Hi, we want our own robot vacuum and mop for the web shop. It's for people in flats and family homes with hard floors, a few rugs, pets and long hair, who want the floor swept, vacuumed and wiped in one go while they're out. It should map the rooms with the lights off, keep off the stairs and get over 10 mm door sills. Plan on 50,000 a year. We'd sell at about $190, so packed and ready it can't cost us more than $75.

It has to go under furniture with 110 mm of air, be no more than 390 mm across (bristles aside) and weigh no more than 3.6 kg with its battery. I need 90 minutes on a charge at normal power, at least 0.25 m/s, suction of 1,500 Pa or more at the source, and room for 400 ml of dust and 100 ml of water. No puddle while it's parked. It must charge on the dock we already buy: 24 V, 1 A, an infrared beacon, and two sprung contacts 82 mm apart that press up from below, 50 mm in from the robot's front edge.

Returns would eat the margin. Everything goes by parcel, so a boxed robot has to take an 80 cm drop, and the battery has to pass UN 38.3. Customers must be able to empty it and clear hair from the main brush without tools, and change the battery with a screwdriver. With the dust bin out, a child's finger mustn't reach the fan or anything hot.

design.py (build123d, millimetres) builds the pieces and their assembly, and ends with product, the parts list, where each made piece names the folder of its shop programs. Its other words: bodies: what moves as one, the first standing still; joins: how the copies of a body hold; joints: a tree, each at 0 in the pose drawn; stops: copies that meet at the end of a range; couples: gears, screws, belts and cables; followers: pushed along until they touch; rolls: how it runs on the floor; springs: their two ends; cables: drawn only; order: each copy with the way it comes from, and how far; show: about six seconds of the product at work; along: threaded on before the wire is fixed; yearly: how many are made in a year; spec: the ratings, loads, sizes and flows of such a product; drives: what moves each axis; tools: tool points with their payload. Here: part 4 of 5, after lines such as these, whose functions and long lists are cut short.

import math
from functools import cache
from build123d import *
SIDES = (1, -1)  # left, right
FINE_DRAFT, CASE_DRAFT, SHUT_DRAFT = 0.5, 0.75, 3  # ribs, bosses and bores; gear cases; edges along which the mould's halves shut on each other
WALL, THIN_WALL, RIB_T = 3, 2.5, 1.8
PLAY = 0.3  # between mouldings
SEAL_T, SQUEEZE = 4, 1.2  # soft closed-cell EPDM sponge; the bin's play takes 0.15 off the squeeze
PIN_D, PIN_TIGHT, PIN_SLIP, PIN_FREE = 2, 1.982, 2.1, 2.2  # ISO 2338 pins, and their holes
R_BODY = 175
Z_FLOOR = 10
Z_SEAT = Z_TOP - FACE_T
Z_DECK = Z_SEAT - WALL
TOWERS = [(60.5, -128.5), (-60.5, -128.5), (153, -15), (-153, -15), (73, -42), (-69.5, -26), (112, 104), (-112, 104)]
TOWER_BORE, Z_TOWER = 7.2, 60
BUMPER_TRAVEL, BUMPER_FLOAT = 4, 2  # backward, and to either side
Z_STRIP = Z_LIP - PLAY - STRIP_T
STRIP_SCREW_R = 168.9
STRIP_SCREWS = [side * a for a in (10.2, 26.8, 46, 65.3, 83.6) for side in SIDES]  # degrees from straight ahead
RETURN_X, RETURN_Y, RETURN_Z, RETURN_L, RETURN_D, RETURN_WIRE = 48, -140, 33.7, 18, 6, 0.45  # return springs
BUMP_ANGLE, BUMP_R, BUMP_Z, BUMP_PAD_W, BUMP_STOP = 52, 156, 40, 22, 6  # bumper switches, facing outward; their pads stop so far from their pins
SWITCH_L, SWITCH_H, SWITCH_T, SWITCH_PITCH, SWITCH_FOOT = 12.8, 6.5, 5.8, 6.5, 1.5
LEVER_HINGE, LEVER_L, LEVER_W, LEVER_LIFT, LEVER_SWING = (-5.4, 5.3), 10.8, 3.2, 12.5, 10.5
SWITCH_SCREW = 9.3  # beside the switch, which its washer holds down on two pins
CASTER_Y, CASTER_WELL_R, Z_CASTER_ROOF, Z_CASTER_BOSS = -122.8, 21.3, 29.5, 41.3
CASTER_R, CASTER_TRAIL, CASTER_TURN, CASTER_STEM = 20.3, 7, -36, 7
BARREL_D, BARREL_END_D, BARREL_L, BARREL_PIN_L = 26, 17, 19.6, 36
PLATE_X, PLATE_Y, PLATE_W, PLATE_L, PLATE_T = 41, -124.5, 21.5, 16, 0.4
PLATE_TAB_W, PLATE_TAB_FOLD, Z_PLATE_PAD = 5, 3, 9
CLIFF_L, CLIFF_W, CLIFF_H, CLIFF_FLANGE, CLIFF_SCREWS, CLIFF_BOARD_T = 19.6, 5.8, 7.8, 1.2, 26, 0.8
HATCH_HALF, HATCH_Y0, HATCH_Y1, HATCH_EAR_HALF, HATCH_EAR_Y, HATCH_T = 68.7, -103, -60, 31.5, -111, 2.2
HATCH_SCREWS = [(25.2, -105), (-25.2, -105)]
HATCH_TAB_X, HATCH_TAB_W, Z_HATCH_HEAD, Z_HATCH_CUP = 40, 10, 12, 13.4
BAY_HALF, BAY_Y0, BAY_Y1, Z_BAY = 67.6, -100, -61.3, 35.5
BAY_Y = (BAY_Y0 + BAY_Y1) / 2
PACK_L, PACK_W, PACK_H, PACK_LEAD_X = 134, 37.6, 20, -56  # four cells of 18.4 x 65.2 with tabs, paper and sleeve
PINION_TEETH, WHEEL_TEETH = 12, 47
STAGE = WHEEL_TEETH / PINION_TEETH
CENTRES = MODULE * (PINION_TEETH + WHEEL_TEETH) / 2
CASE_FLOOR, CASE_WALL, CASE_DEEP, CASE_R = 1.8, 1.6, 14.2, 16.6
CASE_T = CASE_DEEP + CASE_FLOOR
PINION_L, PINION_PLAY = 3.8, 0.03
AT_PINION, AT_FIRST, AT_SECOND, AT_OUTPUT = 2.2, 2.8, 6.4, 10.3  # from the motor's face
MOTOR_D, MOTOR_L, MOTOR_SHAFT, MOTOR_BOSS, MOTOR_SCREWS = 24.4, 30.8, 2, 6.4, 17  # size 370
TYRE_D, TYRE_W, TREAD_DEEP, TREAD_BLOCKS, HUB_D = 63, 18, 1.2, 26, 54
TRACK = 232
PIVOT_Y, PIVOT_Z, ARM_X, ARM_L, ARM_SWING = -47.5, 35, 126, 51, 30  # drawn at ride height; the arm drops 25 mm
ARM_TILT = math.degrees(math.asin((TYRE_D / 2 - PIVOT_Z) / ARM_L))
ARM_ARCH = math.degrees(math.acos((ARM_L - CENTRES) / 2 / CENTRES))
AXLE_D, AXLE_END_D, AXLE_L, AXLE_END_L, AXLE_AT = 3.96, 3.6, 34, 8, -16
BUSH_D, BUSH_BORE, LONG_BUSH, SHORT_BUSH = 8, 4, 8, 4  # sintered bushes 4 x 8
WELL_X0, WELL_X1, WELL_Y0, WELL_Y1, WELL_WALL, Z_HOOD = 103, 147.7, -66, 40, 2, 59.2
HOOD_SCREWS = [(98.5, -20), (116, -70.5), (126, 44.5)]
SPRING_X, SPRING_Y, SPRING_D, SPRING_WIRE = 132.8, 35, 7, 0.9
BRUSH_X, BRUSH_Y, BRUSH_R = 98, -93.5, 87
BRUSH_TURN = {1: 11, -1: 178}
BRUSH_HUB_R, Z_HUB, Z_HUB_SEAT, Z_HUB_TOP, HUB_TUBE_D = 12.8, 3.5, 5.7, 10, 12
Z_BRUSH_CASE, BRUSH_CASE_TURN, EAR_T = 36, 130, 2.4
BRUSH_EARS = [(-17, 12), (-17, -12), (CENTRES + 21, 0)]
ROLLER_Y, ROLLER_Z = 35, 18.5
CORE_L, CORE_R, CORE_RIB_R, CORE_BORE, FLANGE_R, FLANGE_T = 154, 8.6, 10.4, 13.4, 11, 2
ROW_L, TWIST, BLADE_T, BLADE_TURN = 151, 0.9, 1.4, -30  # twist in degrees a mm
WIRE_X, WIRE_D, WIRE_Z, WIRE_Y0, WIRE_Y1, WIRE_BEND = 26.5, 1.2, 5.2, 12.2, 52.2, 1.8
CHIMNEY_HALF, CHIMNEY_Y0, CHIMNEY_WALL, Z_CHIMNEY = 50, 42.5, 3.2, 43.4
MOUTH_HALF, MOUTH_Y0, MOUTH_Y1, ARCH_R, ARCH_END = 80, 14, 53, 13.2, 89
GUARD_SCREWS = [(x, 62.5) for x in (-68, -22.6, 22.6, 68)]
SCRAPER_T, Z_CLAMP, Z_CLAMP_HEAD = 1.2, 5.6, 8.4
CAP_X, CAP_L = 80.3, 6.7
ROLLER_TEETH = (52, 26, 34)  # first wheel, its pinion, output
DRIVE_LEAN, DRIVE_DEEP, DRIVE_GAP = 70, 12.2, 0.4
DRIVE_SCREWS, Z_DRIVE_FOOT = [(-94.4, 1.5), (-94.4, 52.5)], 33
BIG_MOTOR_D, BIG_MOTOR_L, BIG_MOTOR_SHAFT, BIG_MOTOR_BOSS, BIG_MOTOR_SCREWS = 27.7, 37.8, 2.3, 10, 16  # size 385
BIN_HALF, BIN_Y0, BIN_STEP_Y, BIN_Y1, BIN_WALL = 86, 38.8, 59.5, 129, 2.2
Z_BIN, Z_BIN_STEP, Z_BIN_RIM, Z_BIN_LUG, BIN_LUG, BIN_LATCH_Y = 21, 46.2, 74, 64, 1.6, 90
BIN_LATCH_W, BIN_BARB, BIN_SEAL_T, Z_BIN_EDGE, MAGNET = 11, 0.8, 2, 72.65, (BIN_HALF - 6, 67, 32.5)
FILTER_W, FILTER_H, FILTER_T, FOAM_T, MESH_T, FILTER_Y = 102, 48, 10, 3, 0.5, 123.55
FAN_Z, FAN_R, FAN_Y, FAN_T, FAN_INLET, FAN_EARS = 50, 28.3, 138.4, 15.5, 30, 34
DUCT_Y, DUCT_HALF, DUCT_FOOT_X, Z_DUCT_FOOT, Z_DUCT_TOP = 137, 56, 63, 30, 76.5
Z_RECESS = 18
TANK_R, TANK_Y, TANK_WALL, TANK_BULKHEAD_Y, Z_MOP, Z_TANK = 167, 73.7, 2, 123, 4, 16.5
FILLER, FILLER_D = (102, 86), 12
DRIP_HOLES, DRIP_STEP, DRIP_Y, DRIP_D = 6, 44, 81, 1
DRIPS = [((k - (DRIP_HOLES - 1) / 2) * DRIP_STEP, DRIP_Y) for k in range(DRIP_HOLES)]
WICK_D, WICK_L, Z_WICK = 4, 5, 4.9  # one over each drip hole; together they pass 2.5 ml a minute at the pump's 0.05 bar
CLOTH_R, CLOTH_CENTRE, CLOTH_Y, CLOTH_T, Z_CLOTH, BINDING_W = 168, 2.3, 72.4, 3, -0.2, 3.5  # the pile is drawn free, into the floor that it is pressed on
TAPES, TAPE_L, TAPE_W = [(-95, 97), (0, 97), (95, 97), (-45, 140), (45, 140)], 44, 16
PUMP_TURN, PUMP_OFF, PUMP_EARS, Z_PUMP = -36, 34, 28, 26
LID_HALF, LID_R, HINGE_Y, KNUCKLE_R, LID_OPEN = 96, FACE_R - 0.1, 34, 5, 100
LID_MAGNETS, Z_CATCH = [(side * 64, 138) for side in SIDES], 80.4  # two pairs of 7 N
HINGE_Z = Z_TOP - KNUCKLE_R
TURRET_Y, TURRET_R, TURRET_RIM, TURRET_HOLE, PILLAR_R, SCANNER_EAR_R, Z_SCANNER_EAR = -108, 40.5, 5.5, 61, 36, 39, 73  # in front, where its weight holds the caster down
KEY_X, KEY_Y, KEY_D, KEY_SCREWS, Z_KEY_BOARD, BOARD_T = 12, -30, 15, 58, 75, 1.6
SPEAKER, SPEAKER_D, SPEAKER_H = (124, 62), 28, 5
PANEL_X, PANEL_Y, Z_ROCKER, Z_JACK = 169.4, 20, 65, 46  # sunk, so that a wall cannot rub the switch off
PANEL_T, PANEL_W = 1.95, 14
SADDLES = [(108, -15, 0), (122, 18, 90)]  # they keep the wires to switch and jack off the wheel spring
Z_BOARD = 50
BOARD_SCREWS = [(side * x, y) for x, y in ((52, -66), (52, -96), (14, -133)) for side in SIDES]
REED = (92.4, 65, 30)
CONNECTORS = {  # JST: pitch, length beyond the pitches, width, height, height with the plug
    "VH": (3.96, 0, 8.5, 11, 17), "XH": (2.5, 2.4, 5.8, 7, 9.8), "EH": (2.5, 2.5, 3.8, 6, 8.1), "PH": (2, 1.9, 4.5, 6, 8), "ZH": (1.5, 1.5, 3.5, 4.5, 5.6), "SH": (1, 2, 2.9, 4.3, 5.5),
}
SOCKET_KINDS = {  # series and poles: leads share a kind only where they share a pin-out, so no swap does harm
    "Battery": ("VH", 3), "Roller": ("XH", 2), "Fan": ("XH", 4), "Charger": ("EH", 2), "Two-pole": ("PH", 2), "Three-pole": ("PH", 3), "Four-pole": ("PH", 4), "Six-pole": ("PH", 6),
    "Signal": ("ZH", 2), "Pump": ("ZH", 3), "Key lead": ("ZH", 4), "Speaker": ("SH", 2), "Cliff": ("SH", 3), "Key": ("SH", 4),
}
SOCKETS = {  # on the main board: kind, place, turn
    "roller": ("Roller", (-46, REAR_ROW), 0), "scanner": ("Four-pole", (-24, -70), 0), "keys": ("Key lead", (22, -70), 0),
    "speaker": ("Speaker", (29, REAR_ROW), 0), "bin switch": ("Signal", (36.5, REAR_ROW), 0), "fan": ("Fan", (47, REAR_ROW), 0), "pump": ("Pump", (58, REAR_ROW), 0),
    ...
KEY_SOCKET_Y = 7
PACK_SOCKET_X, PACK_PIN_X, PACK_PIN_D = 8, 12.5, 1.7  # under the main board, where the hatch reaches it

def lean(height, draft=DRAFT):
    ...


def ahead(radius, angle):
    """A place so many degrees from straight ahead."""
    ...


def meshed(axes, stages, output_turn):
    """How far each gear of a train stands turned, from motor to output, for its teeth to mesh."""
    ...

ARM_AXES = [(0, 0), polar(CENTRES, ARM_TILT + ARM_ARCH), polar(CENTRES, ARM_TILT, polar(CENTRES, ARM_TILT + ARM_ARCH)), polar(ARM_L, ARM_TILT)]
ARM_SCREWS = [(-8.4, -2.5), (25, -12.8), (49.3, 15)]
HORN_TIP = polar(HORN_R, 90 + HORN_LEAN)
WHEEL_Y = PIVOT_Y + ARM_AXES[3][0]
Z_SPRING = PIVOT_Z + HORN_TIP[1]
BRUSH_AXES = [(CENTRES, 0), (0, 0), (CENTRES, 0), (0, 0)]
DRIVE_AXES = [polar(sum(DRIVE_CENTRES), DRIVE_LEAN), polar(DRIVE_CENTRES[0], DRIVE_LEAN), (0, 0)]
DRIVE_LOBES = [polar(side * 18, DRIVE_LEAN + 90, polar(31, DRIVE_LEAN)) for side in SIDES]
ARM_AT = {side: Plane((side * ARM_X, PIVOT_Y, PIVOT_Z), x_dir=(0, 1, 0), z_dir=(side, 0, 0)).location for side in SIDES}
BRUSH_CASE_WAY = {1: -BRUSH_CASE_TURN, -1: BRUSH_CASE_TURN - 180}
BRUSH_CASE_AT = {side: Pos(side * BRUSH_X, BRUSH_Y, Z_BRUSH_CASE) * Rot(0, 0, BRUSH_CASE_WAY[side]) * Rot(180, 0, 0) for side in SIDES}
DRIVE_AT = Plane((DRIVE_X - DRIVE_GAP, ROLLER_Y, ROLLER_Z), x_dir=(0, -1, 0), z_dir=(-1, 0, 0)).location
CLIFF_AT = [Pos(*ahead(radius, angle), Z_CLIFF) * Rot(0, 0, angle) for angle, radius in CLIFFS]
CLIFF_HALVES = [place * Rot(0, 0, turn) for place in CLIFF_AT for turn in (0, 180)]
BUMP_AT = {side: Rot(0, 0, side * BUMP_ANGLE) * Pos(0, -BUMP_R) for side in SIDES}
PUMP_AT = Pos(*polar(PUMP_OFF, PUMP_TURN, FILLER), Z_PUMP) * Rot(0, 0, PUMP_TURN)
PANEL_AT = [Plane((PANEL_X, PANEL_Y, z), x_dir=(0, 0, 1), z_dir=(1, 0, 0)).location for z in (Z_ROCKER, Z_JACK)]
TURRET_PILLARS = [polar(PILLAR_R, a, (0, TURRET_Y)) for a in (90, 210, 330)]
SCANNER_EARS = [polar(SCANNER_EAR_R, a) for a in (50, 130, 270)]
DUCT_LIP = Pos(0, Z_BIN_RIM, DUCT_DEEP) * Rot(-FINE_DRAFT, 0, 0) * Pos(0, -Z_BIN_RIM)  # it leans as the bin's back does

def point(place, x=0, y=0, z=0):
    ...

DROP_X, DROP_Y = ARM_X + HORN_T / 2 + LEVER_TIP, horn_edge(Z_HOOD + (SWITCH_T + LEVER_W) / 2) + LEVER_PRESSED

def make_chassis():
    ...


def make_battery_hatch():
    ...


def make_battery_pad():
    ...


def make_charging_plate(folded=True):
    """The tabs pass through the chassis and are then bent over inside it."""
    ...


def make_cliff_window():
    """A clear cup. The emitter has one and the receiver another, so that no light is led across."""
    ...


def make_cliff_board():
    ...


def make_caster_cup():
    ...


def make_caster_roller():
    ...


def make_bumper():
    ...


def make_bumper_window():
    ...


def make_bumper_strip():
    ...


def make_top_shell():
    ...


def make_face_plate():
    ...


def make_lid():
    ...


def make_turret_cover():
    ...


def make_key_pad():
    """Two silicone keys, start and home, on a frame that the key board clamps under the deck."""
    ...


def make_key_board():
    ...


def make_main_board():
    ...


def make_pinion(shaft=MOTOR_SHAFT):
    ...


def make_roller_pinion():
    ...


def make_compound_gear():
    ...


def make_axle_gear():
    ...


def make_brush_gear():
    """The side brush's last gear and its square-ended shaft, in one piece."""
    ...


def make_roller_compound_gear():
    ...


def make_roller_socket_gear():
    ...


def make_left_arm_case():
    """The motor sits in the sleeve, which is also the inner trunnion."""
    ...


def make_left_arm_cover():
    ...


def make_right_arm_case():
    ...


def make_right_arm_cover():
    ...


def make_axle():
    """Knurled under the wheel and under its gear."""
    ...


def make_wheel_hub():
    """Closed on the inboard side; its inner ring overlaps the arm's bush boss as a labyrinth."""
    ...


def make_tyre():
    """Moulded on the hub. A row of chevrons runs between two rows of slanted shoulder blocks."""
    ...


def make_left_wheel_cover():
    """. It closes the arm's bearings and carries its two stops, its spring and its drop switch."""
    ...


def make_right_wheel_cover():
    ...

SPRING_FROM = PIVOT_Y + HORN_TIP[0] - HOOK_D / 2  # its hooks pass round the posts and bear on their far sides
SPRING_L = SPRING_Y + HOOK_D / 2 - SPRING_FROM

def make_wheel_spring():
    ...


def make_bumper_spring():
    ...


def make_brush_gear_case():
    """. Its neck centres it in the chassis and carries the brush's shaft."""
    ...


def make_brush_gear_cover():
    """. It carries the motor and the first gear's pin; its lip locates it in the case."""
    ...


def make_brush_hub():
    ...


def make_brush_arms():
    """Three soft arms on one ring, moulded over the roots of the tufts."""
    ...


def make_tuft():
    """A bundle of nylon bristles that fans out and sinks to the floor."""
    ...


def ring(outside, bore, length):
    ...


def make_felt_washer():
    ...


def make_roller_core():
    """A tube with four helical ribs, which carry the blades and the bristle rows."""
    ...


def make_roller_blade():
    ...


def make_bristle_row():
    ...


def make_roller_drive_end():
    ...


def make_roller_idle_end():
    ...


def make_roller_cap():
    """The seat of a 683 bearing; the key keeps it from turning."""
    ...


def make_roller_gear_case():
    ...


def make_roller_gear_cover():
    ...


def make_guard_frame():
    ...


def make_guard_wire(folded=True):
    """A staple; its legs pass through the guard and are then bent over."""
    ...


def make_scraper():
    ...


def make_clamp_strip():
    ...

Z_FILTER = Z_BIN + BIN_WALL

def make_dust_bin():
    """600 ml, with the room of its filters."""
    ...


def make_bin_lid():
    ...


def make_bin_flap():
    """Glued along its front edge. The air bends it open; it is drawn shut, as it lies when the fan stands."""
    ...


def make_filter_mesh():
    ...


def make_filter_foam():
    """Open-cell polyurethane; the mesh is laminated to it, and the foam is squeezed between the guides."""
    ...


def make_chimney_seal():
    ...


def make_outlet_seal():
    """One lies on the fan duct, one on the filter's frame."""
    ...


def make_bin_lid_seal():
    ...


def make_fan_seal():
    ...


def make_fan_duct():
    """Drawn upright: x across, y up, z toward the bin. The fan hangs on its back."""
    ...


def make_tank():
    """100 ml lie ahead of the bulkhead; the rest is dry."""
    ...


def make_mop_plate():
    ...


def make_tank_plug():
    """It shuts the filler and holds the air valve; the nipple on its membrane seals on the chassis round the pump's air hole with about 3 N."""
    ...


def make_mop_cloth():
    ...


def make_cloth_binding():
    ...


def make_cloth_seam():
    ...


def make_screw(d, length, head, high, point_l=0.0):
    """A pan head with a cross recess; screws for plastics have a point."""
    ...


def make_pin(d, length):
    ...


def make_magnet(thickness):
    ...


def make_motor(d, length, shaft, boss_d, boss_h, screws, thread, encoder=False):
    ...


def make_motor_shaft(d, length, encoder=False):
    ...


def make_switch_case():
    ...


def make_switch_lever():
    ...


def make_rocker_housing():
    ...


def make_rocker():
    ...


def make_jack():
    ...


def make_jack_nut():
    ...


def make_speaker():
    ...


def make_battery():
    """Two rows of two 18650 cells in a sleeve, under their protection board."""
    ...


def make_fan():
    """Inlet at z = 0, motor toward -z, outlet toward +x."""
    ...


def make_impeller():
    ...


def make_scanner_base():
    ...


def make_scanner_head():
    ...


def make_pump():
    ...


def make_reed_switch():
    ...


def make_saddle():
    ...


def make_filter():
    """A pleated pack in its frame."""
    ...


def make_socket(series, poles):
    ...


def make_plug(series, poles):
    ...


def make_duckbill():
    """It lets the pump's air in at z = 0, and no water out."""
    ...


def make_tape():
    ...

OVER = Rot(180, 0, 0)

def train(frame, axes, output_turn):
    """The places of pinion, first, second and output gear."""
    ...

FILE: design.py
def on_arm(side, at, z):
    return ARM_AT[side] * Pos(at[0], side * at[1], z)


def facing_bin(y, z=0):
    return Plane((0, y, z), x_dir=(1, 0, 0), z_dir=(0, -1, 0)).location


def along_x(x, y, z, way=1):
    return Plane((x, y, z), x_dir=(0, 1, 0), z_dir=(way, 0, 0)).location


def switch_at(x, y, z, tip):
    """The lever faces forward, with its tip toward +x (1) or -x (-1)."""
    return Pos(x, y, z + SWITCH_T) * OVER if tip > 0 else Pos(x, y, z) * Rot(0, 0, 180)


TRAINS = [train(ARM_AT[side], [(x, side * y) for x, y in ARM_AXES], 0) for side in SIDES] + [train(BRUSH_CASE_AT[side], BRUSH_AXES, BRUSH_CASE_WAY[side] - BRUSH_TURN[side]) for side in SIDES]
MOTOR_AT = [ARM_AT[side] * Rot(0, 0, 90 + side * (ARM_TILT + ARM_ARCH - 90)) for side in SIDES] + [BRUSH_CASE_AT[side] * Pos(CENTRES, 0) for side in SIDES]
DRIVE_TURNS = meshed(DRIVE_AXES, [(PINION_TEETH, ROLLER_TEETH[0]), ROLLER_TEETH[1:]], 0)
DRIVE_GEARS = [DRIVE_AT * Pos(*at, z) * Rot(0, 0, turn) for at, z, turn in zip(DRIVE_AXES, (8.2, 9, 5.2), DRIVE_TURNS)]
BIG_MOTOR_AT = DRIVE_AT * Pos(*DRIVE_AXES[0]) * Rot(0, 0, DRIVE_LEAN)
ROLLER_AT = Plane((0, ROLLER_Y, ROLLER_Z), x_dir=(0, 0, -1), z_dir=(1, 0, 0)).location * Rot(0, 0, BLADE_TURN)
WHEEL_AT = [along_x(side * TRACK / 2, WHEEL_Y, TYRE_D / 2, side) for side in SIDES]
BRUSH_AT = [Pos(side * BRUSH_X, BRUSH_Y) * Rot(0, 0, BRUSH_TURN[side]) for side in SIDES]
CASTER_AT = Pos(0, CASTER_Y) * Rot(0, 0, CASTER_TURN)
BARREL_AT = CASTER_AT * along_x(0, CASTER_TRAIL, BARREL_D / 2)
SWITCH_AT = [switch_at(side * DROP_X, DROP_Y, Z_HOOD, -side) for side in SIDES] + [BUMP_AT[side] * switch_at(0, 0, BUMP_Z, side) for side in SIDES]
HOOK_AT = [on_arm(side, HORN_TIP, SPRING_X - ARM_X + 2) for side in SIDES] + [Pos(side * SPRING_X, SPRING_Y, Z_SPRING + 2) for side in SIDES]
SWITCH_SCREW_AT = [Pos(side * (DROP_X + SWITCH_SCREW), DROP_Y, Z_HOOD + SWITCH_T) for side in SIDES] + [BUMP_AT[side] * Pos(-side * SWITCH_SCREW, 0, BUMP_Z + SWITCH_T) for side in SIDES]
FAN_AT = facing_bin(FAN_Y, FAN_Z)
Z_PACK = Z_BAY - PACK_H
FILTER_AT = facing_bin(FILTER_Y, Z_FILTER) * Rot(-FINE_DRAFT, 0, 0) * Pos(0, FILTER_H / 2)
SOCKET_AT = {name: Pos(*at, Z_BOARD + BOARD_T) * Rot(0, 0, turn) for name, (_, at, turn) in SOCKETS.items()}
SOCKETS_OF = {kind: [SOCKET_AT[name] for name in SOCKETS if SOCKETS[name][0] == kind] for kind in SOCKET_KINDS}
PACK_SOCKET_AT = along_x(PACK_SOCKET_X + CONNECTORS["VH"][3] / 2, BAY_Y, Z_BOARD - CONNECTORS["VH"][2] / 2, -1)
CLIFF_TOP = [place * Pos(0, 0, CLIFF_H + CLIFF_FLANGE + CLIFF_BOARD_T) for place in CLIFF_AT]
KEY_SOCKET_AT = Pos(0, KEY_Y + KEY_SOCKET_Y, Z_KEY_BOARD - BOARD_T - CONNECTORS["SH"][2] / 2) * Rot(-90, 0, 0)

if __name__ == "__main__":
    big_screw, small_screw = make_screw(2.9, 9.5, 5.5, 2.4, 2.3), make_screw(2.2, 6.5, 4.2, 1.8, 1.8)
    m2_screw, m25_screw = make_screw(2, 4, 4, 1.6), make_screw(2.5, 4, 5, 2.1)
    gear_pin, long_pin, wick, hook_washer, large_washer = make_pin(PIN_D, 14), make_pin(PIN_D, 22), make_pin(WICK_D, WICK_L), ring(6, 2.7, 0.5), ring(9, 3.2, 0.8)
    long_screw, magnet, outlet_seal, saddle = make_screw(2.9, 13, 5.5, 2.4, 2.3), make_magnet(3), make_outlet_seal(), make_saddle()
    charging_plate, cliff_window, cliff_board = make_charging_plate(), make_cliff_window(), make_cliff_board()
    pinion, compound_gear, axle_gear, brush_gear, axle = make_pinion(), make_compound_gear(), make_axle_gear(), make_brush_gear(), make_axle()
    wheel_motor, wheel_shaft = make_motor(MOTOR_D, MOTOR_L, MOTOR_SHAFT, MOTOR_BOSS, 1.6, MOTOR_SCREWS, 2, True), make_motor_shaft(MOTOR_SHAFT, AT_PINION + PINION_L, True)
    brush_motor, brush_shaft = make_motor(MOTOR_D, MOTOR_L, MOTOR_SHAFT, MOTOR_BOSS, 1.6, MOTOR_SCREWS, 2), make_motor_shaft(MOTOR_SHAFT, AT_PINION + PINION_L)
    long_bush, short_bush = ring(BUSH_D, BUSH_BORE, LONG_BUSH), ring(BUSH_D, BUSH_BORE, SHORT_BUSH)
    wheel_hub, tyre, wheel_spring, bumper_spring = make_wheel_hub(), make_tyre(), make_wheel_spring(), make_bumper_spring()
    switch_case, switch_lever = make_switch_case(), make_switch_lever()
    brush_case, brush_cover, brush_hub, brush_arms, tuft, felt_washer = make_brush_gear_case(), make_brush_gear_cover(), make_brush_hub(), make_brush_arms(), make_tuft(), make_felt_washer()
    blade, bristle_row, guard_wire, tape = make_roller_blade(), make_bristle_row(), make_guard_wire(), make_tape()
    socket, plug = ({kind: make(*size) for kind, size in SOCKET_KINDS.items()} for make in (make_socket, make_plug))
    assembly = Compound(children=[
        Location() * make_chassis(),  # Chassis-1
        *[Pos(side * PLATE_X, PLATE_Y, Z_PLATE_PAD) * charging_plate for side in SIDES],  # Charging plate
        *[place * cliff_window for place in CLIFF_HALVES],  # Cliff window
        *[place * OVER * cliff_board for place in CLIFF_TOP],  # Cliff sensor board
        *[place * socket["Cliff"] for place in CLIFF_TOP],  # Cliff socket
        *[place * plug["Cliff"] for place in CLIFF_TOP],  # Cliff plug
        *[place * Pos(side * CLIFF_SCREWS / 2, 0) * small_screw for place in CLIFF_TOP for side in SIDES],  # Cliff screw
        Location() * make_battery_hatch(),  # Battery hatch-1
        Pos(0, BAY_Y, Z_FLOOR + HATCH_T) * make_battery_pad(),  # Battery pad-1
        Pos(0, BAY_Y, Z_PACK) * make_battery(),  # Battery-1
        *[Pos(*at, Z_HATCH_HEAD) * OVER * big_screw for at in HATCH_SCREWS],  # Hatch screw
        CASTER_AT * make_caster_cup(),  # Caster cup-1
        BARREL_AT * make_caster_roller(),  # Caster roller-1
        BARREL_AT * Pos(0, 0, -BARREL_PIN_L / 2) * make_pin(PIN_D, BARREL_PIN_L),  # Caster pin-1
        Pos(0, CASTER_Y, Z_CASTER_BOSS + PLAY) * large_washer,  # Caster washer-1
        Pos(0, CASTER_Y, Z_CASTER_BOSS + PLAY + 0.8) * big_screw,  # Caster screw-1
        ARM_AT[1] * make_left_arm_case(),  # Left arm case-1
        ARM_AT[1] * make_left_arm_cover(),  # Left arm cover-1
        ARM_AT[-1] * make_right_arm_case(),  # Right arm case-1
        ARM_AT[-1] * make_right_arm_cover(),  # Right arm cover-1
        *[on_arm(side, at, CASE_T) * small_screw for side in SIDES for at in ARM_SCREWS],  # Arm screw
        *[place * wheel_motor for place in MOTOR_AT[:2]],  # Wheel motor
        *[place * wheel_shaft for place in MOTOR_AT[:2]],  # Wheel motor shaft
        *[place * brush_motor for place in MOTOR_AT[2:]],  # Brush motor
        *[place * brush_shaft for place in MOTOR_AT[2:]],  # Brush motor shaft
        *[place * Pos(0, side * MOTOR_SCREWS / 2, CASE_FLOOR) * m2_screw for place in MOTOR_AT for side in SIDES],  # Motor screw
        *[gears[0] * pinion for gears in TRAINS],  # Pinion
        *[place * compound_gear for gears in TRAINS for place in gears[1:3]],  # Compound gear
        *[on_arm(side, at, 1) * gear_pin for side in SIDES for at in ARM_AXES[1:3]],  # Gear pin
        *[BRUSH_CASE_AT[side] * Pos(CENTRES, 0, AT_SECOND) * gear_pin for side in SIDES],  # Gear pin
        *[BRUSH_CASE_AT[side] * Pos(0, 0, -1) * long_pin for side in SIDES],  # Long gear pin
        *[gears[3] * axle_gear for gears in TRAINS[:2]],  # Axle gear
        *[on_arm(side, ARM_AXES[3], AXLE_AT) * axle for side in SIDES],  # Axle
        *[on_arm(side, ARM_AXES[3], CASE_FLOOR - LONG_BUSH) * long_bush for side in SIDES],  # Inner bush
        *[on_arm(side, ARM_AXES[3], CASE_DEEP) * short_bush for side in SIDES],  # Outer bush
        *[place * wheel_hub for place in WHEEL_AT],  # Wheel hub
        *[place * tyre for place in WHEEL_AT],  # Tyre
        Location() * make_left_wheel_cover(),  # Left wheel cover-1
        Location() * make_right_wheel_cover(),  # Right wheel cover-1
        *[Pos(side * x, y, PIVOT_Z + EAR_T) * big_screw for side in SIDES for x, y in HOOD_SCREWS],  # Wheel cover screw
        *[Pos(side * SPRING_X, SPRING_FROM, Z_SPRING) * Rot(-90, 0, 0) * wheel_spring for side in SIDES],  # Wheel spring
        *[place * hook_washer for place in HOOK_AT],  # Hook washer
        *[place * Pos(0, 0, 0.5) * small_screw for place in HOOK_AT],  # Hook screw
        *[place * switch_case for place in SWITCH_AT[:2]],  # Drop switch
        *[place * switch_lever for place in SWITCH_AT[:2]],  # Drop switch lever
        *[place * switch_case for place in SWITCH_AT[2:]],  # Bumper switch
        *[place * switch_lever for place in SWITCH_AT[2:]],  # Bumper switch lever
        *[place * large_washer for place in SWITCH_SCREW_AT],  # Switch washer
        *[place * Pos(0, 0, 0.8) * small_screw for place in SWITCH_SCREW_AT],  # Switch screw
        *[BRUSH_CASE_AT[side] * brush_case for side in SIDES],  # Brush gear case
        *[BRUSH_CASE_AT[side] * brush_cover for side in SIDES],  # Brush gear cover
        *[BRUSH_CASE_AT[side] * Pos(*at) * OVER * long_screw for side in SIDES for at in BRUSH_EARS],  # Brush case screw
        *[gears[3] * brush_gear for gears in TRAINS[2:]],  # Brush gear
        *[place * Pos(0, 0, Z_HUB_TOP) * felt_washer for place in BRUSH_AT],  # Felt washer
        *[place * brush_hub for place in BRUSH_AT],  # Brush hub
        *[place * brush_arms for place in BRUSH_AT],  # Brush arms
        *[place * Rot(0, 0, turn) * tuft for place in BRUSH_AT for turn in (0, 120, 240)],  # Tuft
        *[place * Pos(0, 0, Z_HUB_SEAT) * OVER * small_screw for place in BRUSH_AT],  # Brush screw
        DRIVE_AT * make_roller_gear_case(),  # Roller gear case-1
        DRIVE_AT * make_roller_gear_cover(),  # Roller gear cover-1
        *[DRIVE_AT * Pos(*at) * OVER * small_screw for at in DRIVE_LOBES],  # Roller case screw
        *[Pos(*at, Z_DRIVE_FOOT + EAR_T) * big_screw for at in DRIVE_SCREWS],  # Roller drive screw
        BIG_MOTOR_AT * make_motor(BIG_MOTOR_D, BIG_MOTOR_L, BIG_MOTOR_SHAFT, BIG_MOTOR_BOSS, 2, BIG_MOTOR_SCREWS, 2.5),  # Roller motor-1
        BIG_MOTOR_AT * make_motor_shaft(BIG_MOTOR_SHAFT, 12),  # Roller motor shaft-1
        *[BIG_MOTOR_AT * Pos(0, side * BIG_MOTOR_SCREWS / 2, CASE_FLOOR) * m25_screw for side in SIDES],  # Roller motor screw
        DRIVE_GEARS[0] * make_roller_pinion(),  # Roller pinion-1
        DRIVE_GEARS[1] * make_roller_compound_gear(),  # Roller compound gear-1
        DRIVE_GEARS[2] * make_roller_socket_gear(),  # Roller socket gear-1
        DRIVE_AT * Pos(*DRIVE_AXES[1], 1) * make_pin(PIN_D, 12),  # Roller gear pin-1
        DRIVE_AT * Pos(0, 0, 0.9) * ring(15, 12.6, 4),  # Socket bearing outer ring-1
        DRIVE_AT * Pos(0, 0, 0.9) * ring(12.5, 10, 4),  # Socket bearing inner ring-1
        ROLLER_AT * make_roller_core(),  # Roller core-1
        *[ROLLER_AT * Rot(0, 0, turn) * blade for turn in (0, 180)],  # Roller blade
        *[ROLLER_AT * Rot(0, 0, turn) * bristle_row for turn in (90, 270)],  # Bristle row
        along_x(-CORE_L / 2, ROLLER_Y, ROLLER_Z, -1) * make_roller_drive_end(),  # Roller drive end-1
        along_x(CORE_L / 2, ROLLER_Y, ROLLER_Z) * make_roller_idle_end(),  # Roller idle end-1
        along_x(CORE_L / 2 - 5, ROLLER_Y, ROLLER_Z) * make_pin(3, 12),  # Roller pin-1
        along_x(CAP_X + 0.7, ROLLER_Y, ROLLER_Z) * ring(4.3, 3, 3),  # Roller bearing inner ring-1
        along_x(CAP_X + 0.7, ROLLER_Y, ROLLER_Z) * ring(7, 4.4, 3),  # Roller bearing outer ring-1
        along_x(CAP_X, ROLLER_Y, ROLLER_Z) * make_roller_cap(),  # Roller cap-1
        Location() * make_guard_frame(),  # Guard frame-1
        *[Pos(side * WIRE_X, 0) * guard_wire for side in SIDES],  # Guard wire
        Pos(0, MOUTH_Y1, Z_FLOOR) * make_scraper(),  # Scraper-1
        Location() * make_clamp_strip(),  # Clamp strip-1
        *[Pos(*at, Z_CLAMP_HEAD) * OVER * small_screw for at in GUARD_SCREWS],  # Scraper screw
        Pos(0, 0, Z_CHIMNEY) * make_chimney_seal(),  # Chimney seal-1
        Location() * make_dust_bin(),  # Dust bin-1
        Location() * make_bin_lid(),  # Bin lid-1
        Pos(0, 0, Z_BIN_STEP + BIN_WALL) * make_bin_flap(),  # Bin flap-1
        Pos(0, 0, Z_BIN_RIM - BIN_SEAL_T) * make_bin_lid_seal(),  # Bin lid seal-1
        Pos(*MAGNET) * Rot(90, 0, 0) * Pos(0, 0, -1.5) * magnet,  # Bin magnet-1
        FILTER_AT * make_filter(),  # HEPA filter-1
        FILTER_AT * Pos(0, 0, FILTER_T) * make_filter_foam(),  # Filter foam-1
        FILTER_AT * Pos(0, 0, FILTER_T + FOAM_T) * make_filter_mesh(),  # Filter mesh-1
        Pos(*REED) * make_reed_switch(),  # Bin switch-1
        Pos(REED[0], REED[1] - 9, REED[2] + 2) * small_screw,  # Bin switch screw-1
        facing_bin(DUCT_Y) * make_fan_duct(),  # Fan duct-1
        *[place * outlet_seal for place in (facing_bin(DUCT_Y) * DUCT_LIP, FILTER_AT * Pos(0, -Z_FILTER - FILTER_H / 2, -SEAL_T))],  # Outlet seal
        facing_bin(DUCT_Y + 2, FAN_Z) * make_fan_seal(),  # Fan seal-1
        FAN_AT * make_fan(),  # Fan-1
        FAN_AT * make_impeller(),  # Fan impeller-1
        *[FAN_AT * Pos(side * FAN_EARS, 0, -8.4) * OVER * big_screw for side in SIDES],  # Fan screw
        *[Pos(side * DUCT_FOOT_X, DUCT_Y - 4, Z_DUCT_FOOT + EAR_T) * big_screw for side in SIDES],  # Duct screw
        PUMP_AT * make_pump(),  # Air pump-1
        *[PUMP_AT * Pos(0, side * PUMP_EARS / 2, 2) * small_screw for side in SIDES],  # Pump screw
        Pos(0, 0, Z_BOARD) * make_main_board(),  # Main board-1
        *[Pos(*at, Z_BOARD + BOARD_T) * big_screw for at in BOARD_SCREWS],  # Board screw
        PACK_SOCKET_AT * socket["Battery"],  # Battery socket-1
        PACK_SOCKET_AT * plug["Battery"],  # Battery plug-1
        SOCKET_AT["roller"] * socket["Roller"],  # Roller socket-1
        SOCKET_AT["roller"] * plug["Roller"],  # Roller plug-1
        SOCKET_AT["fan"] * socket["Fan"],  # Fan socket-1
        SOCKET_AT["fan"] * plug["Fan"],  # Fan plug-1
        SOCKET_AT["pump"] * socket["Pump"],  # Pump socket-1
        SOCKET_AT["pump"] * plug["Pump"],  # Pump plug-1
        SOCKET_AT["speaker"] * socket["Speaker"],  # Speaker socket-1
        SOCKET_AT["speaker"] * plug["Speaker"],  # Speaker plug-1
        SOCKET_AT["keys"] * socket["Key lead"],  # Key lead socket-1
        SOCKET_AT["keys"] * plug["Key lead"],  # Key lead plug-1
        *[place * socket["Charger"] for place in SOCKETS_OF["Charger"]],  # Charger socket
        *[place * plug["Charger"] for place in SOCKETS_OF["Charger"]],  # Charger plug
        *[place * socket["Signal"] for place in SOCKETS_OF["Signal"]],  # Signal socket
        *[place * plug["Signal"] for place in SOCKETS_OF["Signal"]],  # Signal plug
        *[place * socket["Two-pole"] for place in SOCKETS_OF["Two-pole"]],  # Two-pole socket
        *[place * plug["Two-pole"] for place in SOCKETS_OF["Two-pole"]],  # Two-pole plug
        *[place * socket["Three-pole"] for place in SOCKETS_OF["Three-pole"]],  # Three-pole socket
        *[place * plug["Three-pole"] for place in SOCKETS_OF["Three-pole"]],  # Three-pole plug
        *[place * socket["Four-pole"] for place in SOCKETS_OF["Four-pole"]],  # Four-pole socket
        *[place * plug["Four-pole"] for place in SOCKETS_OF["Four-pole"]],  # Four-pole plug
        *[place * socket["Six-pole"] for place in SOCKETS_OF["Six-pole"]],  # Six-pole socket
        *[place * plug["Six-pole"] for place in SOCKETS_OF["Six-pole"]],  # Six-pole plug
        Location() * make_top_shell(),  # Top shell-1
        Location() * make_face_plate(),  # Face plate-1
        *[Pos(*at, Z_TOWER - WALL) * OVER * big_screw for at in TOWERS],  # Shell screw
        Location() * make_lid(),  # Lid-1
        *[Pos(*at, Z_CATCH + 0.1) * magnet for at in LID_MAGNETS],  # Lid magnet
        *[Pos(*at, Z_CATCH - 3.05) * magnet for at in LID_MAGNETS],  # Catch magnet
        *[Pos(x, y, Z_DECK) * Rot(0, 0, turn) * saddle for x, y, turn in SADDLES],  # Wire saddle
        Pos(0, TURRET_Y) * make_turret_cover(),  # Turret cover-1
        *[Pos(*at, Z_DECK) * OVER * long_screw for at in TURRET_PILLARS],  # Turret screw
        Pos(0, TURRET_Y) * make_scanner_base(),  # Laser scanner base-1
        Pos(0, TURRET_Y) * make_scanner_head(),  # Laser scanner head-1
        *[Pos(x, y + TURRET_Y, Z_SCANNER_EAR - 2) * OVER * small_screw for x, y in SCANNER_EARS],  # Scanner screw
        Pos(0, KEY_Y, Z_KEY_BOARD) * make_key_pad(),  # Key pad-1
        Pos(0, KEY_Y, Z_KEY_BOARD - BOARD_T) * make_key_board(),  # Key board-1
        KEY_SOCKET_AT * socket["Key"],  # Key socket-1
        KEY_SOCKET_AT * plug["Key"],  # Key plug-1
        *[Pos(side * KEY_SCREWS / 2, KEY_Y, Z_KEY_BOARD - BOARD_T) * OVER * small_screw for side in SIDES],  # Key board screw
        Pos(*SPEAKER, Z_DECK) * make_speaker(),  # Speaker-1
        PANEL_AT[0] * make_rocker_housing(),  # Main switch-1
        PANEL_AT[0] * make_rocker(),  # Main switch rocker-1
        PANEL_AT[1] * make_jack(),  # Charge jack-1
        PANEL_AT[1] * Pos(0, 0, lean(Z_SEAT - Z_JACK - 5, FINE_DRAFT) - PANEL_T - 4) * make_jack_nut(),  # Jack nut-1
        Location() * make_bumper(),  # Bumper-1
        Location() * make_bumper_window(),  # Bumper window-1
        Location() * make_bumper_strip(),  # Bumper strip-1
        *[Pos(*ahead(STRIP_SCREW_R, angle), Z_STRIP) * OVER * small_screw for angle in STRIP_SCREWS],  # Strip screw

        *[Pos(side * RETURN_X, RETURN_Y, RETURN_Z) * Rot(90, 0, 0) * bumper_spring for side in SIDES],  # Bumper spring
        Location() * make_tank(),  # Water tank-1
        Location() * make_mop_plate(),  # Mop plate-1
        Pos(*FILLER, Z_TANK) * make_tank_plug(),  # Tank plug-1
        Pos(*FILLER, Z_TANK) * make_duckbill(),  # Air valve-1
        *[Pos(*at, Z_WICK) * wick for at in DRIPS],  # Wick
        *[Pos(*at, (Z_MOP + Z_CLOTH + CLOTH_T) / 2) * tape for at in TAPES],  # Hook tape
        *[Pos(*at, Z_CLOTH + CLOTH_T) * tape for at in TAPES],  # Loop tape
        Pos(0, 0, Z_CLOTH) * make_mop_cloth(),  # Mop cloth-1
        Pos(0, 0, Z_CLOTH) * make_cloth_binding(),  # Cloth binding-1
        Pos(0, 0, Z_CLOTH - 0.05) * make_cloth_seam(),  # Cloth seam-1
    ])


# ---------------------------------------------------------------- product

UP, DOWN, FRONT, REAR, LEFT, RIGHT = (0, 0, 1), (0, 0, -1), (0, -1, 0), (0, 1, 0), (1, 0, 0), (-1, 0, 0)
HANDS = [("left", 1, 1), ("right", -1, 2)]  # name, side, number of the copy
BLACK, BLUE, WHITE = "#1e1f22 plastic", "#3ab0e6 plastic", "#ecebe4 plastic"
POM = "acetal (POM)"


def way(place, x=0, y=0, z=1):
    return tuple(round(b - a, 4) for a, b in zip(point(place), point(place, x, y, z)))


def copies(name, count, group=1):
    """The names of the first, second, ... group of so many copies."""
    return [f"{name}-{(group - 1) * count + k + 1}" for k in range(count)]


def put(names, direction=None, travel=30, **more):
    return {"put": [names] if isinstance(names, str) else names, **({"from": direction, "travel": travel} if direction else {}), **more}


def made(name, material, finish, **more):
    return {name: {"folder": name.lower().replace(" ", "_"), "material": material, "finish": finish, **more}}


def bought(name, *pieces, **more):
    return {piece: {"bought": name, **more} for piece in pieces}


def motor_threads(screws, d, pitch):
    return [{"male": False, "d": d, "pitch": pitch, "from": [0, side * screws / 2, 0], "to": [0, side * screws / 2, -3]} for side in SIDES]


WHEEL_MOTOR = "brushed DC motor 370, 12 V 5 W, 6000 rpm, with Hall encoder and suppression capacitors"
BRUSH_MOTOR = "brushed DC motor 370, 12 V 4 W, 10000 rpm, with suppression capacitors"
ROLLER_MOTOR = "small brushed DC motor 385, 12 V, 9500 rpm, with suppression capacitors"
BLOWER = "brushless DC motor 14.4 V 20 W, 18000 rpm, with driver and tachometer, in a centrifugal blower of 1800 Pa"
SCANNER = "360 degree laser scanner 5 V 2 W, with its motor and encoder"
MICROSWITCH = "lever microswitch 12.8 x 6.5 x 5.8, 1 A, with solder lugs"
ROCKER = "rectangular rocker switch 15 x 10.5, cut-out 13.5 x 8.5, 1-pole, 3 A"

PIECES = {}
for name in ("Chassis", "Battery hatch", "Top shell", "Turret cover", "Bumper", "Bumper strip", "Left wheel cover", "Right wheel cover", "Wheel hub", "Brush gear case", "Brush gear cover",
             "Roller gear case", "Roller gear cover", "Roller cap", "Guard frame", "Clamp strip", "Fan duct"):
    PIECES |= made(name, "ABS", BLACK)
for name in ("Left arm case", "Left arm cover", "Right arm case", "Right arm cover"):
    PIECES |= made(name, "PC-ABS", BLACK)
for name in ("Compound gear", "Axle gear", "Brush gear", "Roller compound gear", "Roller socket gear"):
    PIECES |= made(name, POM, WHITE)
for name in ("Roller core", "Roller drive end", "Roller idle end"):
    PIECES |= made(name, "ABS", BLUE)
for name in ("Battery pad", "Chimney seal", "Bin lid seal", "Outlet seal", "Fan seal"):  # closed-cell EPDM sponge, which is airtight
    PIECES |= made(name, "foam", "black foam")
PIECES |= made("Filter foam", "foam", "dark grey foam")  # open-cell polyurethane
for name in ("Main board", "Key board", "Cliff sensor board"):
    PIECES |= made(name, "FR4", "green")
for entry in (
    made("Caster cup", POM, BLUE), made("Brush hub", POM, BLUE), made("Caster roller", "TPU", "black rubber"), made("Tyre", "TPE", "#3a3b3e rubber"), made("Brush arms", "TPE", "black rubber"),
    made("Roller blade", "rubber NR", "#2c2d30 rubber"), made("Scraper", "TPE", "black rubber"), made("Bin flap", "rubber EPDM", "black rubber"), made("Key pad", "silicone", "clear"), made("Tank plug", "silicone", "grey rubber"),
    made("Face plate", "PC-ABS", "#101114 plastic"), made("Lid", "PC", "#101114 plastic"), made("Cliff window", "PC", "clear"), made("Bumper window", "PC", "#140a10 plastic"), made("Dust bin", "PC", "clear"), made("Bin lid", "PC", "clear"),
    made("Water tank", "ABS", "#33322f plastic"), made("Mop plate", "ABS", "#33322f plastic"), made("Mop cloth", "fabric", "#7ea6dc fabric"), made("Filter mesh", "fabric", "white fabric"), made("Felt washer", "felt", "black felt"),
    made("Charging plate", "brass C260", "nickel", set=True), made("Pinion", "sintered steel", "steel"), made("Roller pinion", "sintered steel", "steel"), made("Axle", "cold-heading steel C10C", "nickel"),
    made("Guard wire", "stainless steel 304", "stainless steel", set=True), made("Wheel spring", "stainless steel 304", "stainless steel"), made("Bumper spring", "stainless steel 304", "stainless steel"),
    bought("TAPPING 2.9x9.5", "Hatch screw", "Caster screw", "Wheel cover screw", "Roller drive screw", "Fan screw", "Duct screw", "Board screw", finish="zinc steel"),
    bought("TAPPING 2.9x9.5", "Shell screw", finish="blackened steel"),
    bought("TAPPING 2.2x6.5", "Cliff screw", "Arm screw", "Hook screw", "Switch screw", "Brush screw", "Roller case screw", "Bin switch screw", "Pump screw", "Scanner screw", "Key board screw", finish="zinc steel"),
    bought("TAPPING 2.9x13", "Turret screw", "Brush case screw", finish="zinc steel"),
    bought("TAPPING 2.2x6.5", "Strip screw", "Scraper screw", finish="blackened steel"),
    bought("ISO7045 M2x4", "Motor screw"), bought("ISO7045 M2.5x4", "Roller motor screw"),  # both are ordered with a nylon locking patch
    bought("ISO7089 M2.5", "Hook washer"), bought("large washer ISO 7093 M3", "Caster washer", "Switch washer", material="steel", finish="zinc steel"),
    bought("ISO2338 2x14", "Gear pin"), bought("ISO2338 2x22", "Long gear pin"), bought("ISO2338 2x12", "Roller gear pin"), bought("ISO2338 2x36", "Caster pin"), bought("ISO2338 3x12", "Roller pin"),
    bought("sintered bronze bush 4 x 8 x 8", "Inner bush", material="sintered bronze", finish="bronze"), bought("sintered bronze bush 4 x 8 x 4", "Outer bush", material="sintered bronze", finish="bronze"),
    bought("BEARING 683", "Roller bearing inner ring", "Roller bearing outer ring"), bought("ball bearing 6700 2RS, 10 x 15 x 4", "Socket bearing inner ring", "Socket bearing outer ring", material="steel", finish="steel"),
    bought(WHEEL_MOTOR, "Wheel motor", material="steel", finish="zinc steel", grams=58, threads=motor_threads(MOTOR_SCREWS, 2, 0.4)), bought(WHEEL_MOTOR, "Wheel motor shaft", material="steel", finish="steel", grams=3),
    bought(BRUSH_MOTOR, "Brush motor", material="steel", finish="zinc steel", grams=52, threads=motor_threads(MOTOR_SCREWS, 2, 0.4)), bought(BRUSH_MOTOR, "Brush motor shaft", material="steel", finish="steel", grams=0.3),
    bought(ROLLER_MOTOR, "Roller motor", material="steel", finish="zinc steel", grams=75, threads=motor_threads(BIG_MOTOR_SCREWS, 2.5, 0.45)), bought(ROLLER_MOTOR, "Roller motor shaft", material="steel", finish="steel", grams=0.5),
    bought(BLOWER, "Fan", material="PBT", finish=BLACK, grams=130), bought(BLOWER, "Fan impeller", material="PBT", finish=WHITE, grams=15),
    bought(SCANNER, "Laser scanner base", material="ABS", finish=BLACK, grams=125), bought(SCANNER, "Laser scanner head", material="ABS", finish="#3a3b3e plastic", grams=60),
    bought(MICROSWITCH, "Drop switch", "Bumper switch", material="pbt", finish="black plastic", grams=0.5), bought(MICROSWITCH, "Drop switch lever", "Bumper switch lever", material="stainless steel 301", finish="stainless steel", grams=0.1),
    bought(ROCKER, "Main switch", material="pa66", finish="black plastic", grams=1.4), bought(ROCKER, "Main switch rocker", material="pa66", finish="black plastic", grams=0.5),
    bought("JACK 5.5x2.1", "Charge jack"), bought("ISO4035 M8x1", "Jack nut"), bought("MAGNET 6x3", "Bin magnet", "Catch magnet", "Lid magnet"),
    bought("self-adhesive wire saddle 10 mm", "Wire saddle", material="PA66", finish=WHITE, grams=0.3),
    bought("lithium-ion battery pack 14.4 V 3.0 Ah, 4 x 18650, with protection board and thermistor", "Battery", material="PVC", finish="#2a62c9 plastic", grams=213),
    bought("miniature diaphragm air pump 5 V 1 W", "Air pump", material="ABS", finish=WHITE, grams=22),
    bought("silicone duckbill valve 3 x 5", "Air valve", material="silicone", finish="clear", grams=0.03),
    bought("sintered polyethylene wick 4 x 5, hydrophilic, pores of 15 um", "Wick", material="HDPE", finish=WHITE, grams=0.04),
    bought("reed switch in a screw-on case, 0.5 A", "Bin switch", material="ABS", finish="black plastic", grams=2),
    bought("mylar speaker 28 mm, 8 ohm, 1 W", "Speaker", material="zinc steel", finish="zinc steel", grams=5.5),
    bought("pleated HEPA filter 102 x 48 x 10 in an ABS frame", "HEPA filter", material="ABS", finish="white", grams=16),
    bought("tuft of nylon bristles 0.2 mm", "Tuft", material="PA6", finish="black plastic", grams=0.4, flexible=True),
    bought("nylon strip brush, 8 mm trim", "Bristle row", material="PA6", finish="#111111 plastic", grams=2.5),
    bought("hook-and-loop tape 16 mm", "Hook tape", "Loop tape", material="fabric", finish="white fabric", grams=0.3),
    bought("polyester binding tape 10 mm", "Cloth binding", material="fabric", finish="#a3c0e8 fabric", grams=2),
    bought("polyester sewing thread", "Cloth seam", material="fabric", finish="#9bbbe6 fabric", grams=0.2),
):
    PIECES |= entry
for kind, (series, poles) in SOCKET_KINDS.items():
    PIECES |= bought(f"JST {series} board header, {poles} poles", f"{kind} socket", material="PA66", finish=WHITE) | bought(f"JST {series} crimp housing, {poles} poles", f"{kind} plug", material="PA66", finish=WHITE)
BOARD_SOCKETS = [name for kind, places in SOCKETS_OF.items() for name in copies(f"{kind} socket", len(places))]
BOARD_PLUGS = [name.replace("socket", "plug") for name in BOARD_SOCKETS]

BODIES = {
    "frame": [],
    "bumper": ["Bumper-1", "Bumper window-1", "Bumper strip-1", *copies("Strip screw", len(STRIP_SCREWS))],
    "caster": ["Caster cup-1", "Caster pin-1", "Caster washer-1", "Caster screw-1"],
    "caster roller": ["Caster roller-1"],
    "roller": ["Roller core-1", *copies("Roller blade", 2), *copies("Bristle row", 2), "Roller drive end-1", "Roller idle end-1", "Roller pin-1", "Roller bearing inner ring-1", "Roller socket gear-1", "Socket bearing inner ring-1"],
    "roller gear": ["Roller compound gear-1"],
    "roller rotor": ["Roller motor shaft-1", "Roller pinion-1"],
    "fan": ["Fan impeller-1"],
    "scanner": ["Laser scanner head-1"],
    "lid": ["Lid-1", *copies("Lid magnet", 2)],
    "bin": ["Dust bin-1", "Bin lid-1", "Bin lid seal-1", "Bin flap-1", "Bin magnet-1", "HEPA filter-1", "Outlet seal-2", "Filter foam-1", "Filter mesh-1"],
    "rocker": ["Main switch rocker-1"],
}


def hinge(name, at, axis, on="frame", **more):
    return {"name": name, "type": "hinge", "on": on, "moves": name, "at": at, "axis": axis, **more}


JOINTS = [
    {"name": "bumper", "type": "slide", "on": "frame", "moves": "bumper", "at": (0, -R_BODY, RETURN_Z), "axis": REAR, "range": [0, BUMPER_TRAVEL]},
    hinge("caster", point(CASTER_AT, z=Z_CASTER_ROOF + 6), UP),
    hinge("caster roller", point(BARREL_AT), way(BARREL_AT), "caster"),
    hinge("roller", point(ROLLER_AT), LEFT), hinge("roller gear", point(DRIVE_GEARS[1]), LEFT), hinge("roller rotor", point(BIG_MOTOR_AT), LEFT),
    hinge("fan", point(FAN_AT, z=-FAN_T), REAR), hinge("scanner", (0, TURRET_Y, Z_DECK - WALL), UP),
    hinge("lid", (0, HINGE_Y, HINGE_Z), LEFT, range=[0, LID_OPEN], holds_by="hand"),  # shut, two pairs of magnets hold it; open, it leans on its stop
    {"name": "bin", "type": "slide", "on": "frame", "moves": "bin", "at": (0, BIN_LATCH_Y, FAN_Z), "axis": UP, "range": [0, 70], "after": {"lid": LID_OPEN}, "comes_out": True, "lifts_off": True},
    hinge("rocker", point(PANEL_AT[0], z=0.75), way(PANEL_AT[0], 0, 1, 0), range=[0, 22]),
]
COUPLES = [
    {"follows": "roller gear", "drive": "roller", "ratio": -ROLLER_TEETH[2] / ROLLER_TEETH[1], "between": ["Roller compound gear-1", "Roller socket gear-1"]},
    {"follows": "roller rotor", "drive": "roller gear", "ratio": -ROLLER_TEETH[0] / PINION_TEETH, "between": ["Roller pinion-1", "Roller compound gear-1"]},
]
STOPS = [{"joint": "bumper", "at": 0, "between": ["Bumper strip-1", "Chassis-1"]}, {"joint": "bumper", "at": BUMPER_TRAVEL, "between": ["Bumper-1", "Chassis-1"]},
         {"joint": "lid", "at": LID_OPEN, "between": ["Lid-1", "Face plate-1"]}]
JOINS = [
    ["Battery pad-1", "Battery hatch-1", "glue"], ["Caster pin-1", "Caster cup-1", "press"], ["Bumper window-1", "Bumper-1", "glue"], ["Face plate-1", "Top shell-1", "glue"], ["Speaker-1", "Top shell-1", "glue"], ["Main switch-1", "Top shell-1", "snap"],
    ["Roller pinion-1", "Roller motor shaft-1", "glue"], ["Roller gear pin-1", "Roller gear case-1", "press"], ["Socket bearing outer ring-1", "Roller gear case-1", "press"], ["Socket bearing inner ring-1", "Roller socket gear-1", "press"],
    ["Roller drive end-1", "Roller core-1", "glue"], ["Roller idle end-1", "Roller core-1", "glue"], ["Roller pin-1", "Roller idle end-1", "press"], ["Roller bearing inner ring-1", "Roller pin-1", "press"], ["Roller bearing outer ring-1", "Roller cap-1", "press"],
    *[[row, "Roller core-1", "glue"] for row in copies("Roller blade", 2) + copies("Bristle row", 2)],
    ["Guard frame-1", "Chassis-1", "snap"],
    ["Chimney seal-1", "Chassis-1", "glue"], ["Outlet seal-1", "Fan duct-1", "glue"], ["Fan seal-1", "Fan duct-1", "glue"], ["Bin lid-1", "Dust bin-1", "snap"], ["Bin flap-1", "Dust bin-1", "glue"], ["Bin magnet-1", "Dust bin-1", "glue"],
    ["Outlet seal-2", "HEPA filter-1", "glue"], ["Filter mesh-1", "Filter foam-1", "glue"], ["Bin lid seal-1", "Bin lid-1", "glue"], *[[name, "Lid-1", "glue"] for name in copies("Lid magnet", 2)], *[[name, "Top shell-1", "glue"] for name in copies("Catch magnet", 2) + copies("Wire saddle", 2)],
    ["Air valve-1", "Tank plug-1", "press"], *[[name, "Mop plate-1", "press"] for name in copies("Wick", DRIP_HOLES)],
    ["Water tank-1", "Mop plate-1", "weld"], ["Tank plug-1", "Water tank-1", "press"], ["Mop plate-1", "Chassis-1", "snap"], ["Cloth binding-1", "Mop cloth-1", "sew"], ["Cloth seam-1", "Mop cloth-1", "sew"],
    *[[tape, "Mop plate-1", "glue"] for tape in copies("Hook tape", len(TAPES))], *[[tape, "Mop cloth-1", "sew"] for tape in copies("Loop tape", len(TAPES))],
]
for socket_name, board in (*[(name, "Main board-1") for name in (*BOARD_SOCKETS, "Battery socket-1")], *zip(copies("Cliff socket", 3), copies("Cliff sensor board", 3)), ("Key socket-1", "Key board-1")):
    JOINS += [[socket_name, board, "solder"], [socket_name.replace("socket", "plug"), socket_name, "press"]]  # a plug is pushed in by hand, and its contacts and detent hold it
FOLLOWERS, SPRINGS, DRIVES, ARM_STEPS, BRUSH_STEPS, WHEEL_STEPS, HUB_STEPS = [], [], [], [], [], [], []

for hand, side, n in HANDS:
    arm, wheel, brush, case, cover, hood_name = f"{hand} arm", f"{hand} wheel", f"{hand} brush", f"{hand.title()} arm case-1", f"{hand.title()} arm cover-1", f"{hand.title()} wheel cover-1"
    out, inward = (side, 0, 0), (-side, 0, 0)
    BODIES[arm] = [case, cover, f"Wheel motor-{n}", *copies("Motor screw", 2, n), *copies("Arm screw", 3, n), *copies("Gear pin", 2, n), f"Inner bush-{n}", f"Outer bush-{n}", f"Hook washer-{n}", f"Hook screw-{n}"]
    BODIES[wheel] = [f"Axle-{n}", f"Axle gear-{n}", f"Wheel hub-{n}", f"Tyre-{n}"]
    BODIES[brush] = [f"Brush gear-{n}", f"Brush hub-{n}", f"Brush arms-{n}", f"Brush screw-{n}", f"Felt washer-{n}", *copies("Tuft", 3, n)]
    JOINTS += [hinge(arm, point(ARM_AT[side]), RIGHT, range=[0, ARM_SWING], lifted=True), hinge(wheel, point(WHEEL_AT[n - 1]), LEFT, arm), hinge(brush, point(BRUSH_AT[n - 1], z=Z_RECESS), (0, 0, -side))]
    for output, k, on, axis, last, motor in ((wheel, n, arm, LEFT, f"Axle gear-{n}", "Wheel motor"), (brush, n + 2, "frame", (0, 0, -side), f"Brush gear-{n}", "Brush motor")):
        names = [f"{output} rotor", f"{output} first gear", f"{output} second gear", output]
        gears = [f"Pinion-{k}", *copies("Compound gear", 2, k), last]
        BODIES |= {names[0]: [f"{motor} shaft-{n}", gears[0]], names[1]: [gears[1]], names[2]: [gears[2]]}
        JOINTS += [hinge(name, point(place, z=2), axis, on) for name, place in zip(names[:3], TRAINS[k - 1])]
        COUPLES += [{"follows": names[i], "drive": names[i + 1], "ratio": -STAGE, "between": gears[i:i + 2]} for i in (2, 1, 0)]
        JOINS += [[gears[0], f"{motor} shaft-{n}", "glue"]]
    for switch, place, presser in (("Drop switch", SWITCH_AT[n - 1], case), ("Bumper switch", SWITCH_AT[n + 1], "Bumper-1")):
        name = f"{hand} {switch.lower()}"
        BODIES[name] = [f"{switch} lever-{n}"]
        JOINTS += [hinge(name, point(place, *LEVER_HINGE, SWITCH_T / 2), way(place, z=-1), range=[0, LEVER_SWING])]
        FOLLOWERS += [{"joint": name, "between": [f"{switch} lever-{n}", presser], "toward": -1}]
    STOPS += [{"joint": arm, "at": angle, "between": [case, hood_name]} for angle in (0, ARM_SWING)]
    SPRINGS += [{"copy": f"Wheel spring-{n}", "from": [arm, (side * SPRING_X, SPRING_FROM, Z_SPRING)], "to": ["frame", (side * SPRING_X, SPRING_FROM + SPRING_L, Z_SPRING)]},
                {"copy": f"Bumper spring-{n}", "from": ["frame", (side * RETURN_X, RETURN_Y, RETURN_Z)], "to": ["bumper", (side * RETURN_X, RETURN_Y - RETURN_L, RETURN_Z)]}]
    DRIVES += [{"joint": wheel, "by": [f"Wheel motor-{n}", f"Wheel motor shaft-{n}"], "rated": 0.1, "peak": 0.3, "speed": 540, "brake": False},
               {"joint": brush, "by": [f"Brush motor-{n}", f"Brush motor shaft-{n}"], "rated": 0.04, "peak": 0.15, "speed": 900, "brake": False}]
    pins = [f"Long gear pin-{n}", f"Gear pin-{n + 4}"]
    JOINS += [*[[pin, case, "press"] for pin in copies("Gear pin", 2, n)], [f"Inner bush-{n}", case, "press"], [f"Outer bush-{n}", cover, "press"], [f"Axle gear-{n}", f"Axle-{n}", "press"], [f"Wheel hub-{n}", f"Axle-{n}", "press"],
              [f"Tyre-{n}", f"Wheel hub-{n}", "overmould"], [pins[0], f"Brush gear cover-{n}", "press"], [pins[1], f"Brush gear case-{n}", "press"], [f"Brush arms-{n}", f"Brush hub-{n}", "press"],
              *[[f"Brush arms-{n}", tuft, "overmould"] for tuft in copies("Tuft", 3, n)]]
    JOINS += [[f"Charging plate-{n}", "Chassis-1", "stake"], [f"Guard wire-{n}", "Guard frame-1", "stake"]]  # their tabs and ends are bent over, not upset
    first, second = copies("Compound gear", 2, n)
    ARM_STEPS += [
        {"group": f"{hand} axle", "steps": [put(f"Axle-{n}"), put(f"Axle gear-{n}", out, 20)]},
        {"group": f"{hand} arm cover", "steps": [put(cover), put(f"Outer bush-{n}", inward, 10)]},
        {"group": wheel, "steps": [put(f"Wheel hub-{n}"), put(f"Tyre-{n}", inward, 20)]},  # the tyre is moulded on the hub, not pushed on
        {"group": arm, "steps": [put(case), put([f"Inner bush-{n}", *copies("Gear pin", 2, n)], out, 25), put([f"Wheel motor-{n}", f"Wheel motor shaft-{n}"], inward, 40), put(copies("Motor screw", 2, n), out, 20), put(f"Pinion-{n}", out, 20),
                                 put(first, out, 20), put(second, out, 20), put(f"@{hand} axle", out, 35), put(f"@{hand} arm cover", out, 15), put(copies("Arm screw", 3, n), out, 15), put(f"@{wheel}", inward, 25)]},
    ]
    first, second = copies("Compound gear", 2, n + 2)
    BRUSH_STEPS += [
        {"group": f"{hand} brush motor", "steps": [put(f"Brush gear cover-{n}"), put(pins[0], DOWN, 15), put([f"Brush motor-{n}", f"Brush motor shaft-{n}"], UP, 15), put(copies("Motor screw", 2, n + 2), DOWN, 10), put(f"Pinion-{n + 2}", DOWN, 10)]},
        {"group": f"{hand} brush drive", "steps": [put(f"Brush gear case-{n}"), put(pins[1], UP, 25), put(f"Brush gear-{n}", UP, 35), put(second, UP, 20), put(first, UP, 20), put(f"@{hand} brush motor", UP, 20)]},
        put(f"@{hand} brush drive", UP, 60), put(copies("Brush case screw", 3, n), UP),
    ]
    WHEEL_STEPS += [put(f"@{arm}", UP, 80), put(hood_name, UP, 60), put(copies("Wheel cover screw", 3, n), UP, 40), put([f"Drop switch-{n}", f"Drop switch lever-{n}"], UP, 20), put(f"Switch washer-{n}", UP, 15), put(f"Switch screw-{n}", UP, 15), put(f"Wheel spring-{n}", UP, 20),
                    put(f"Hook washer-{n}", out, 15), put(f"Hook screw-{n}", out, 15), put(f"Hook washer-{n + 2}", UP, 15), put(f"Hook screw-{n + 2}", UP, 15)]
    HUB_STEPS += [
        {"group": f"{hand} brush arms", "steps": [put(f"Brush arms-{n}"), *[put(tuft, way(BRUSH_AT[n - 1] * Rot(0, 0, 120 * k), 1, 0, 0), 10) for k, tuft in enumerate(copies("Tuft", 3, n))]]},  # the tufts lie in the mould
        {"group": brush, "steps": [put(f"Brush hub-{n}"), put(f"@{hand} brush arms", UP, 12)]},
        put(f"Felt washer-{n}", DOWN, 15), put(f"@{brush}", DOWN, 15), put(f"Brush screw-{n}", DOWN, 15),
    ]

DRIVES += [{"joint": "roller", "by": ["Roller motor-1", "Roller motor shaft-1"], "rated": 0.04, "peak": 0.15, "speed": 8400, "brake": False},
           {"joint": "fan", "by": ["Fan-1", "Fan impeller-1"], "rated": 0.007, "peak": 0.012, "speed": 108000, "brake": False},
           {"joint": "scanner", "by": ["Laser scanner base-1", "Laser scanner head-1"], "rated": 0.005, "peak": 0.015, "speed": 1800, "brake": False}]

ORDER = [
    put("Chassis-1"), put(copies("Charging plate", 2), DOWN, 15),
    *[{"group": f"cliff sensor {n}", "steps": [put(f"Cliff sensor board-{n}"), put(f"Cliff socket-{n}", UP, 10)]} for n in (1, 2, 3)],
    put(copies("Cliff window", len(CLIFF_HALVES)), UP), *[put(f"@cliff sensor {n}", UP) for n in (1, 2, 3)], put(copies("Cliff screw", 6), UP), put(copies("Cliff plug", 3), UP),
    {"group": "caster", "steps": [put("Caster cup-1"), put("Caster roller-1", DOWN), put("Caster pin-1", way(BARREL_AT), 40)]},
    put("@caster", DOWN, 45), put("Caster washer-1", UP, 15), put("Caster screw-1", UP, 15),
    *BRUSH_STEPS,
    *[put([f"Bumper switch-{n}", f"Bumper switch lever-{n}"], UP, 20) for n in (1, 2)], put(copies("Switch washer", 2, 2), UP, 15), put(copies("Switch screw", 2, 2), UP, 15),
    {"group": "roller drive", "steps": [put("Roller gear case-1"), put(["Socket bearing outer ring-1", "Socket bearing inner ring-1"], RIGHT, 15), put("Roller gear pin-1", RIGHT, 15), put(["Roller motor-1", "Roller motor shaft-1"], LEFT, 20),
                                        put(copies("Roller motor screw", 2), RIGHT, 15), put("Roller pinion-1", RIGHT, 15), put("Roller socket gear-1", RIGHT, 15), put("Roller compound gear-1", RIGHT, 15),
                                        put("Roller gear cover-1", RIGHT, 15), put(copies("Roller case screw", 2), LEFT, 15)]},
    put("@roller drive", UP, 70), put(copies("Roller drive screw", 2), UP, 40),
    *ARM_STEPS, *WHEEL_STEPS,
    {"group": "fan", "steps": [put("Fan duct-1"), put("Outlet seal-1", FRONT, 10), put("Fan seal-1", REAR, 10), put(["Fan-1", "Fan impeller-1"], REAR, 15), put(copies("Fan screw", 2), REAR, 25)]},
